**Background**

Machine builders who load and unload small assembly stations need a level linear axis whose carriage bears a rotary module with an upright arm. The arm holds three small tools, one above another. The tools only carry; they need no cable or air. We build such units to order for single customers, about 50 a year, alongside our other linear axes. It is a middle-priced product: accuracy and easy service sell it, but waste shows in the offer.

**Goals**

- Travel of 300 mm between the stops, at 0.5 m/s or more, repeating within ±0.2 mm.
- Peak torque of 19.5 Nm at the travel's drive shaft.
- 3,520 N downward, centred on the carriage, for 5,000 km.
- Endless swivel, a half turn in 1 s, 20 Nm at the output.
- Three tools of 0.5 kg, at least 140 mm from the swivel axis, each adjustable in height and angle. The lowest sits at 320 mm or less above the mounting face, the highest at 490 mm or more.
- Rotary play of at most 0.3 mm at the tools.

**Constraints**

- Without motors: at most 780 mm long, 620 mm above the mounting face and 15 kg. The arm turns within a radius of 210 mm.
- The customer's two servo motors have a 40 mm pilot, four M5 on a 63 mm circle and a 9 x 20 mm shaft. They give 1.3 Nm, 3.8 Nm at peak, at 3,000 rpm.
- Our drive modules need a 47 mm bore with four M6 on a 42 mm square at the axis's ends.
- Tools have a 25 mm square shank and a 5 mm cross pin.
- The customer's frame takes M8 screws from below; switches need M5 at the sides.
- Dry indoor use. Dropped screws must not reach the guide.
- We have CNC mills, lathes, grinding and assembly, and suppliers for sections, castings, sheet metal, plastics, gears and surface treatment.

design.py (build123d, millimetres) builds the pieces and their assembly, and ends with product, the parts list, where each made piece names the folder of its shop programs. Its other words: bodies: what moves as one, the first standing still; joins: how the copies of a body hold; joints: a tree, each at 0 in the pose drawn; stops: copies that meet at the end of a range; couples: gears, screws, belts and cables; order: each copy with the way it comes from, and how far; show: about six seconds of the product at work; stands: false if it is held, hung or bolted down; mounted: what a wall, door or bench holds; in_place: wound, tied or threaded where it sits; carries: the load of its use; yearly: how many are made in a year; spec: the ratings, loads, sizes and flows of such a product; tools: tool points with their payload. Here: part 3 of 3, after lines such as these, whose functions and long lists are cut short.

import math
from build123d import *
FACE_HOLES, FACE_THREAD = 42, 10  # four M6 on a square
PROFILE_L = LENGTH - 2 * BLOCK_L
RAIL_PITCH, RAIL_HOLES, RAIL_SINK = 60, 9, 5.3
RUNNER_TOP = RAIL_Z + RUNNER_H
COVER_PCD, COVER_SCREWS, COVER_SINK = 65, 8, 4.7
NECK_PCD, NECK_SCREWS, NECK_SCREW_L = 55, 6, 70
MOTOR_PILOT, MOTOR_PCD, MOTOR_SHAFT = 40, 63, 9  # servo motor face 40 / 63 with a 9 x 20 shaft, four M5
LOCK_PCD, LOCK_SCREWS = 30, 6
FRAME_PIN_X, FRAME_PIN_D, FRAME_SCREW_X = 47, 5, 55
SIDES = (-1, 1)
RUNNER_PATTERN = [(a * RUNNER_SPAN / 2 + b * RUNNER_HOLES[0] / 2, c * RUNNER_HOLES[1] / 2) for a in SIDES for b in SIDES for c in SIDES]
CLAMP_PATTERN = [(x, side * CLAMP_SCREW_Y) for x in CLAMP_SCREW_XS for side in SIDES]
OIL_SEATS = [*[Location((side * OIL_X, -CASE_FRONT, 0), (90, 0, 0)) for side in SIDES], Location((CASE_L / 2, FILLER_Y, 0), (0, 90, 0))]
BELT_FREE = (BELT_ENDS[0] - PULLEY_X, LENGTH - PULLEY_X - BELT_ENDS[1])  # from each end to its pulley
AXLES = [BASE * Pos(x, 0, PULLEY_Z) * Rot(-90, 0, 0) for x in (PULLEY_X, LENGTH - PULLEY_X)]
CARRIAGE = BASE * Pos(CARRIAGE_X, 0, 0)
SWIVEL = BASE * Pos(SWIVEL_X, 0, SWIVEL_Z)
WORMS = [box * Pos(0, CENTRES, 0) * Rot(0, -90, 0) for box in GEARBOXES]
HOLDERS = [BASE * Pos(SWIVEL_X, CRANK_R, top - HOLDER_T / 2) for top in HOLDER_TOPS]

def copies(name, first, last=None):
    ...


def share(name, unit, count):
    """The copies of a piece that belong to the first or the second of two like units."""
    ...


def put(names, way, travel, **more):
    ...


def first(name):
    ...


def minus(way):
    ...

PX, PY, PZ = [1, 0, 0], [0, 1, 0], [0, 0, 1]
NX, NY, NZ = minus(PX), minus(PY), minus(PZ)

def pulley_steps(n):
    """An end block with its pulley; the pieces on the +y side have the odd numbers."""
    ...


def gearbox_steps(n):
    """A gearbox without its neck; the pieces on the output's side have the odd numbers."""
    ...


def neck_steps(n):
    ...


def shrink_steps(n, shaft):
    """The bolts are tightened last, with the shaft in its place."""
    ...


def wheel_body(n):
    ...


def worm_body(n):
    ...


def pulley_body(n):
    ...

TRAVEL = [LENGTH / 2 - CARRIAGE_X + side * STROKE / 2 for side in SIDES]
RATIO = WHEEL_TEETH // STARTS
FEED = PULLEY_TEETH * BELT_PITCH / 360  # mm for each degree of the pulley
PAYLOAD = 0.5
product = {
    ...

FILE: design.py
    "bodies": {
        "frame": ["Profile-1"],
        "carriage": [
            "Carriage-1", "Adapter plate-1",
            *[f"{name}-1" for name in ("Gear housing", "Thrust bearing outer", "Outer shim", "Tail bearing outer", "End cap", "Input neck", "Neck O-ring", "Input seal", "Motor flange")],
            *[copy for name in ("Runner block", "Grease nipple", "Belt tensioner", "Belt clamp", "Gear cover", "Cover O-ring", "Output seal", "Taper cup", "Taper shim",
                                "Housing dowel", "Plate bolt", "Plate screw") for copy in copies(name, 1, 2)],
            *[copy for name in ("Guide pin", "Tension screw", "Housing screw", "Slot nut") for copy in copies(name, 1, 4)],
            *copies("Clamp screw", 1, 2 * len(CLAMP_PATTERN)), *share("Sealing ring", 1, len(OIL_SEATS)), *share("Oil plug", 1, len(OIL_SEATS)),
            *copies("Runner screw", 1, len(RUNNER_PATTERN)), *copies("Cover screw", 1, 2 * COVER_SCREWS), *copies("Neck screw", 1, NECK_SCREWS)],
        "arm": ["Crank-1", "Crank shaft-1", "Clamping set-1", "Tube plug-1", "Tube-1", "Tube screw-1", *wheel_body(1), *copies("Clamping screw", 1, LOCK_SCREWS),
                *copies("Holder frame", 1, 3), *copies("Holder cap", 1, 3), *copies("Holder screw", 1, 6), *copies("Stop pin", 1, 3), "Tube dowel-1"],
        "swivel worm": worm_body(1),
        "idler": pulley_body(1),
        "drive pulley": [*pulley_body(2), "Spider-1", "Drive stub-1", *wheel_body(2)],
        "drive worm": worm_body(2),
    },
    "joins": [
        *[[f"Service plug-{k}", "Profile-1", "press"] for k in (1, 2)],
        *[[f"Bore cover-{k}", f"End block-{n}", "snap"] for k, n in ((1, 1), (2, 1), (3, 2))],
        *[[f"{name}-{k}", f"{host}-{(k + 1) // 2}", "press"] for k in range(1, 5)
          for name, host in (("Buffer", "End block"), ("Guide pin", "Belt tensioner"), ("Pulley flange", "Pulley"), ("Pulley bearing inner", "Pulley"), ("Taper cone", "Hollow shaft"))],
        *[[f"{name}-{k}", f"Gear cover-{k}", "press"] for k in range(1, 5) for name in ("Taper cup", "Output seal")],
        *[[f"{name}-{n}", f"{host}-{n}", "press"] for n in (1, 2)
          for name, host in (("Worm wheel", "Hollow shaft"), ("Thrust bearing inner", "Worm"), ("Tail bearing inner", "Worm"), ("End cap", "Gear housing"), ("Input seal", "Input neck"))],
        *[[f"{name}-{k}", f"{host}-{(k + 1) // 2}", how] for k in range(1, 5)
          for name, host, how in (("Bore circlip", "End block", "snap"), ("Block dowel", "End block", "press"), ("Housing dowel", "Gear housing", "press"))],
        *[[f"{name}-{n}", f"Worm-{n}", how] for n in (1, 2) for name, how in (("Thrust circlip", "snap"), ("Tail circlip", "snap"), ("Bellows coupling", "clamp"))],
        *[["Spider-1", hub, "press"] for hub in ("Pulley-2", "Drive stub-1")],  # it is pushed in by hand, preloaded between the claws, and drawn at their size
        # Shrink discs, their shafts and the clamping set are pushed home slack; they become press fits only when the screws draw the tapers up
        *[[f"Shrink disc-{n}", f"Hollow shaft-{n}", "press"] for n in (1, 2)],
        ["Crank shaft-1", "Hollow shaft-1", "press"],
        ["Drive stub-1", "Hollow shaft-2", "press"],
        ["Clamping set-1", "Crank shaft-1", "press"],
        ["Clamping set-1", "Crank-1", "press"],
        ["Tube plug-1", "Tube-1", "press"],
        ["Tube dowel-1", "Crank-1", "press"],
        *[[f"Stop pin-{k}", f"Holder frame-{k}", "press"] for k in (1, 2, 3)],
        *[[f"{name}-{k}", "Tube-1", "clamp"] for k in (1, 2, 3) for name in ("Holder frame", "Holder cap")],
    ],
    "joints": [
        {"name": "travel", "type": "slide", "on": "frame", "moves": "carriage", "at": list((CARRIAGE * Pos(0, 0, RUNNER_TOP)).position), "axis": PX, "range": TRAVEL},
        {"name": "swivel", "type": "hinge", "on": "carriage", "moves": "arm", "at": list(SWIVEL.position), "axis": PZ},
        {"name": "swivel input", "type": "hinge", "on": "carriage", "moves": "swivel worm", "at": list(WORMS[0].position), "axis": PX},
        {"name": "idler", "type": "hinge", "on": "frame", "moves": "idler", "at": list(AXLES[0].position), "axis": PY},
        {"name": "drive pulley", "type": "hinge", "on": "frame", "moves": "drive pulley", "at": list(AXLES[1].position), "axis": PY},
        {"name": "travel input", "type": "hinge", "on": "frame", "moves": "drive worm", "at": list(WORMS[1].position), "axis": PX},
    ],
    "stops": [
        {"joint": "travel", "at": TRAVEL[0], "between": ["Carriage-1", "Buffer-1"]},
        {"joint": "travel", "at": TRAVEL[1], "between": ["Carriage-1", "Buffer-3"]},
    ],
    "couples": [
        # The worms drive their wheels and the pulley drives the carriage; the ratios stand from output to input
        {"follows": "drive pulley", "drive": "travel", "ratio": 1 / FEED, "between": ["Pulley-2", "Belt clamp-2"], "belt": "Belt-1"},
        {"follows": "idler", "drive": "drive pulley", "between": ["Pulley-1", "Pulley-2"], "belt": "Belt-1"},
        {"follows": "travel input", "drive": "drive pulley", "ratio": -RATIO, "between": ["Worm-2", "Worm wheel-2"]},
        {"follows": "swivel input", "drive": "swivel", "ratio": RATIO, "between": ["Worm-1", "Worm wheel-1"]},
    ],
    "tools": [{"on": f"Holder frame-{k}", "at": list((at * Pos(FRAME_PIN_X, 0, 0)).position), "payload_kg": PAYLOAD} for k, at in enumerate(HOLDERS, 1)],
    "order": [
        first("Profile-1"),
        put("Nut strip-1", NX, PROFILE_L),
        put("Rail-1", PZ, 40),
        put(copies("Rail screw", 1, RAIL_HOLES), PZ, 45),
        # The runner blocks are pushed against the carriage's reference edge while their screws are tightened.
        {"group": "carriage", "steps": [first("Carriage-1"), put(copies("Runner block", 1, 2), NZ, 15), put(copies("Runner screw", 1, 8), NZ, 25), put(copies("Grease nipple", 1, 2), NY, 10)]},
        put("@carriage", PX, 370),
        {"group": "idler end", "steps": [*pulley_steps(1), put("Bore cover-1", PY, 10)]},
        {"group": "drive gearbox", "steps": [*gearbox_steps(2), *neck_steps(2), *shrink_steps(2, "Drive stub-1"), put(share("Housing dowel", 2, 2), NY, 10)]},
        {"group": "drive end", "steps": [*pulley_steps(2), put("Spider-1", PY, 20), put("Drive adapter-1", PY, 10), put(copies("Adapter screw", 1, 4), PY, 50),
                                         put("@drive gearbox", PY, 60),
                                         *[{"put": share("Gearbox screw", k, 2), "path": [[0, -19, 0], [20 * side, 0, 0]]} for k, side in enumerate(SIDES, 1)]]},
        # The belt goes through the return chamber and round the pulleys while the end blocks lie clear of the profile. Each end is clamped out there, in the open,
        # and slides in under the lips with its tensioner; the end block follows it home.
        {"put": ["Belt-1"], "in_place": "threaded"},
        *[step for n, way, end, travel in ((2, PX, "drive end", 90), (1, NX, "idler end", 15)) for step in (
            {"group": f"belt end {n}", "steps": [first(f"Belt tensioner-{n}"), put(share("Guide pin", n, 2), minus(way), 15), put(f"Belt clamp-{n}", NZ, 10),
                                                 put(share("Clamp screw", n, len(CLAMP_PATTERN)), NZ, 15)]},
            put(f"@belt end {n}", way, round(BELT_FREE[n - 1])),
            put(f"@{end}", way, travel),
            put(share("End screw", n, 2), way, 75))],
        *[put(share("Tension screw", n, 2), way, 25) for n, way in ((1, NX), (2, PX))],
        put(copies("Service plug", 1, 2), NY, 10),
        # The closed and filled swivel gearbox slides into the carriage's slots with its four nuts slack; they are tightened in place.
        {"group": "plate", "steps": [first("Adapter plate-1"), put(copies("Plate bolt", 1, 2) + copies("Plate screw", 1, 2), PZ, 25), put(copies("Slot nut", 1, 4), NZ, 15)]},
        {"group": "swivel gearbox", "steps": [*gearbox_steps(1), *neck_steps(1), put(share("Housing dowel", 1, 2), NZ, 10), put("@plate", NZ, 15), put(copies("Housing screw", 1, 4), NZ, 25)]},
        {"put": ["@swivel gearbox"], "path": [[-235, 0, 0], [0, 0, 60]]},
        *shrink_steps(1, "Crank shaft-1"),
        {"group": "tube", "steps": [first("Tube-1"), put("Tube plug-1", NZ, 30)]},
        {"group": "arm", "steps": [first("Crank-1"), put("Tube dowel-1", PZ, 20), put("@tube", PZ, 15), put("Tube screw-1", NZ, 35), put("Clamping set-1", PZ, 20)]},
        put("@arm", PZ, 40),
        put(copies("Clamping screw", 1, LOCK_SCREWS), PZ, 15),
        *[step for k in (1, 2, 3) for step in (
            {"group": f"holder {k}", "steps": [first(f"Holder frame-{k}"), put(f"Stop pin-{k}", NX, 20)]},
            put(f"@holder {k}", PX, 20))],
        put(copies("Holder cap", 1, 3), NX, 20),
        put(copies("Holder screw", 1, 6), NX, 30),
    ],
    "show": [
        {"move": {"travel": TRAVEL[0] + 10, "swivel": 90}, "seconds": 1.5},
        {"move": {"swivel": 180}, "seconds": 1},
        {"move": {"travel": TRAVEL[1] - 10}, "seconds": 1.8},
        {"move": {"swivel": -60}, "seconds": 1.5},
        {"move": {"travel": 0, "swivel": 0}, "seconds": 1},
    ],
    "carries": [{"on": [f"Holder frame-{k}"], "newtons": 10 * PAYLOAD} for k in (1, 2, 3)],
    "stands": False,
    "mounted": ["Profile-1"],  # on cross beams or mounting blocks, by its slots: the drive gearbox hangs free, 4 mm lower, and drains downward
    "spec": {
        "grams": 12900,
        "mates": [["Motor flange-1", f"PCD {MOTOR_PCD}"], ["Motor flange-2", f"PCD {MOTOR_PCD}"], ["End block-1", f"holes {FACE_HOLES}"]],
        "loads": [
            {"on": "Carriage-1", "newtons": 3520, "way": NZ},
            {"joint": "drive pulley", "newton_metres": 19.5},
            {"joint": "swivel", "newton_metres": 20},
        ],
    },
}
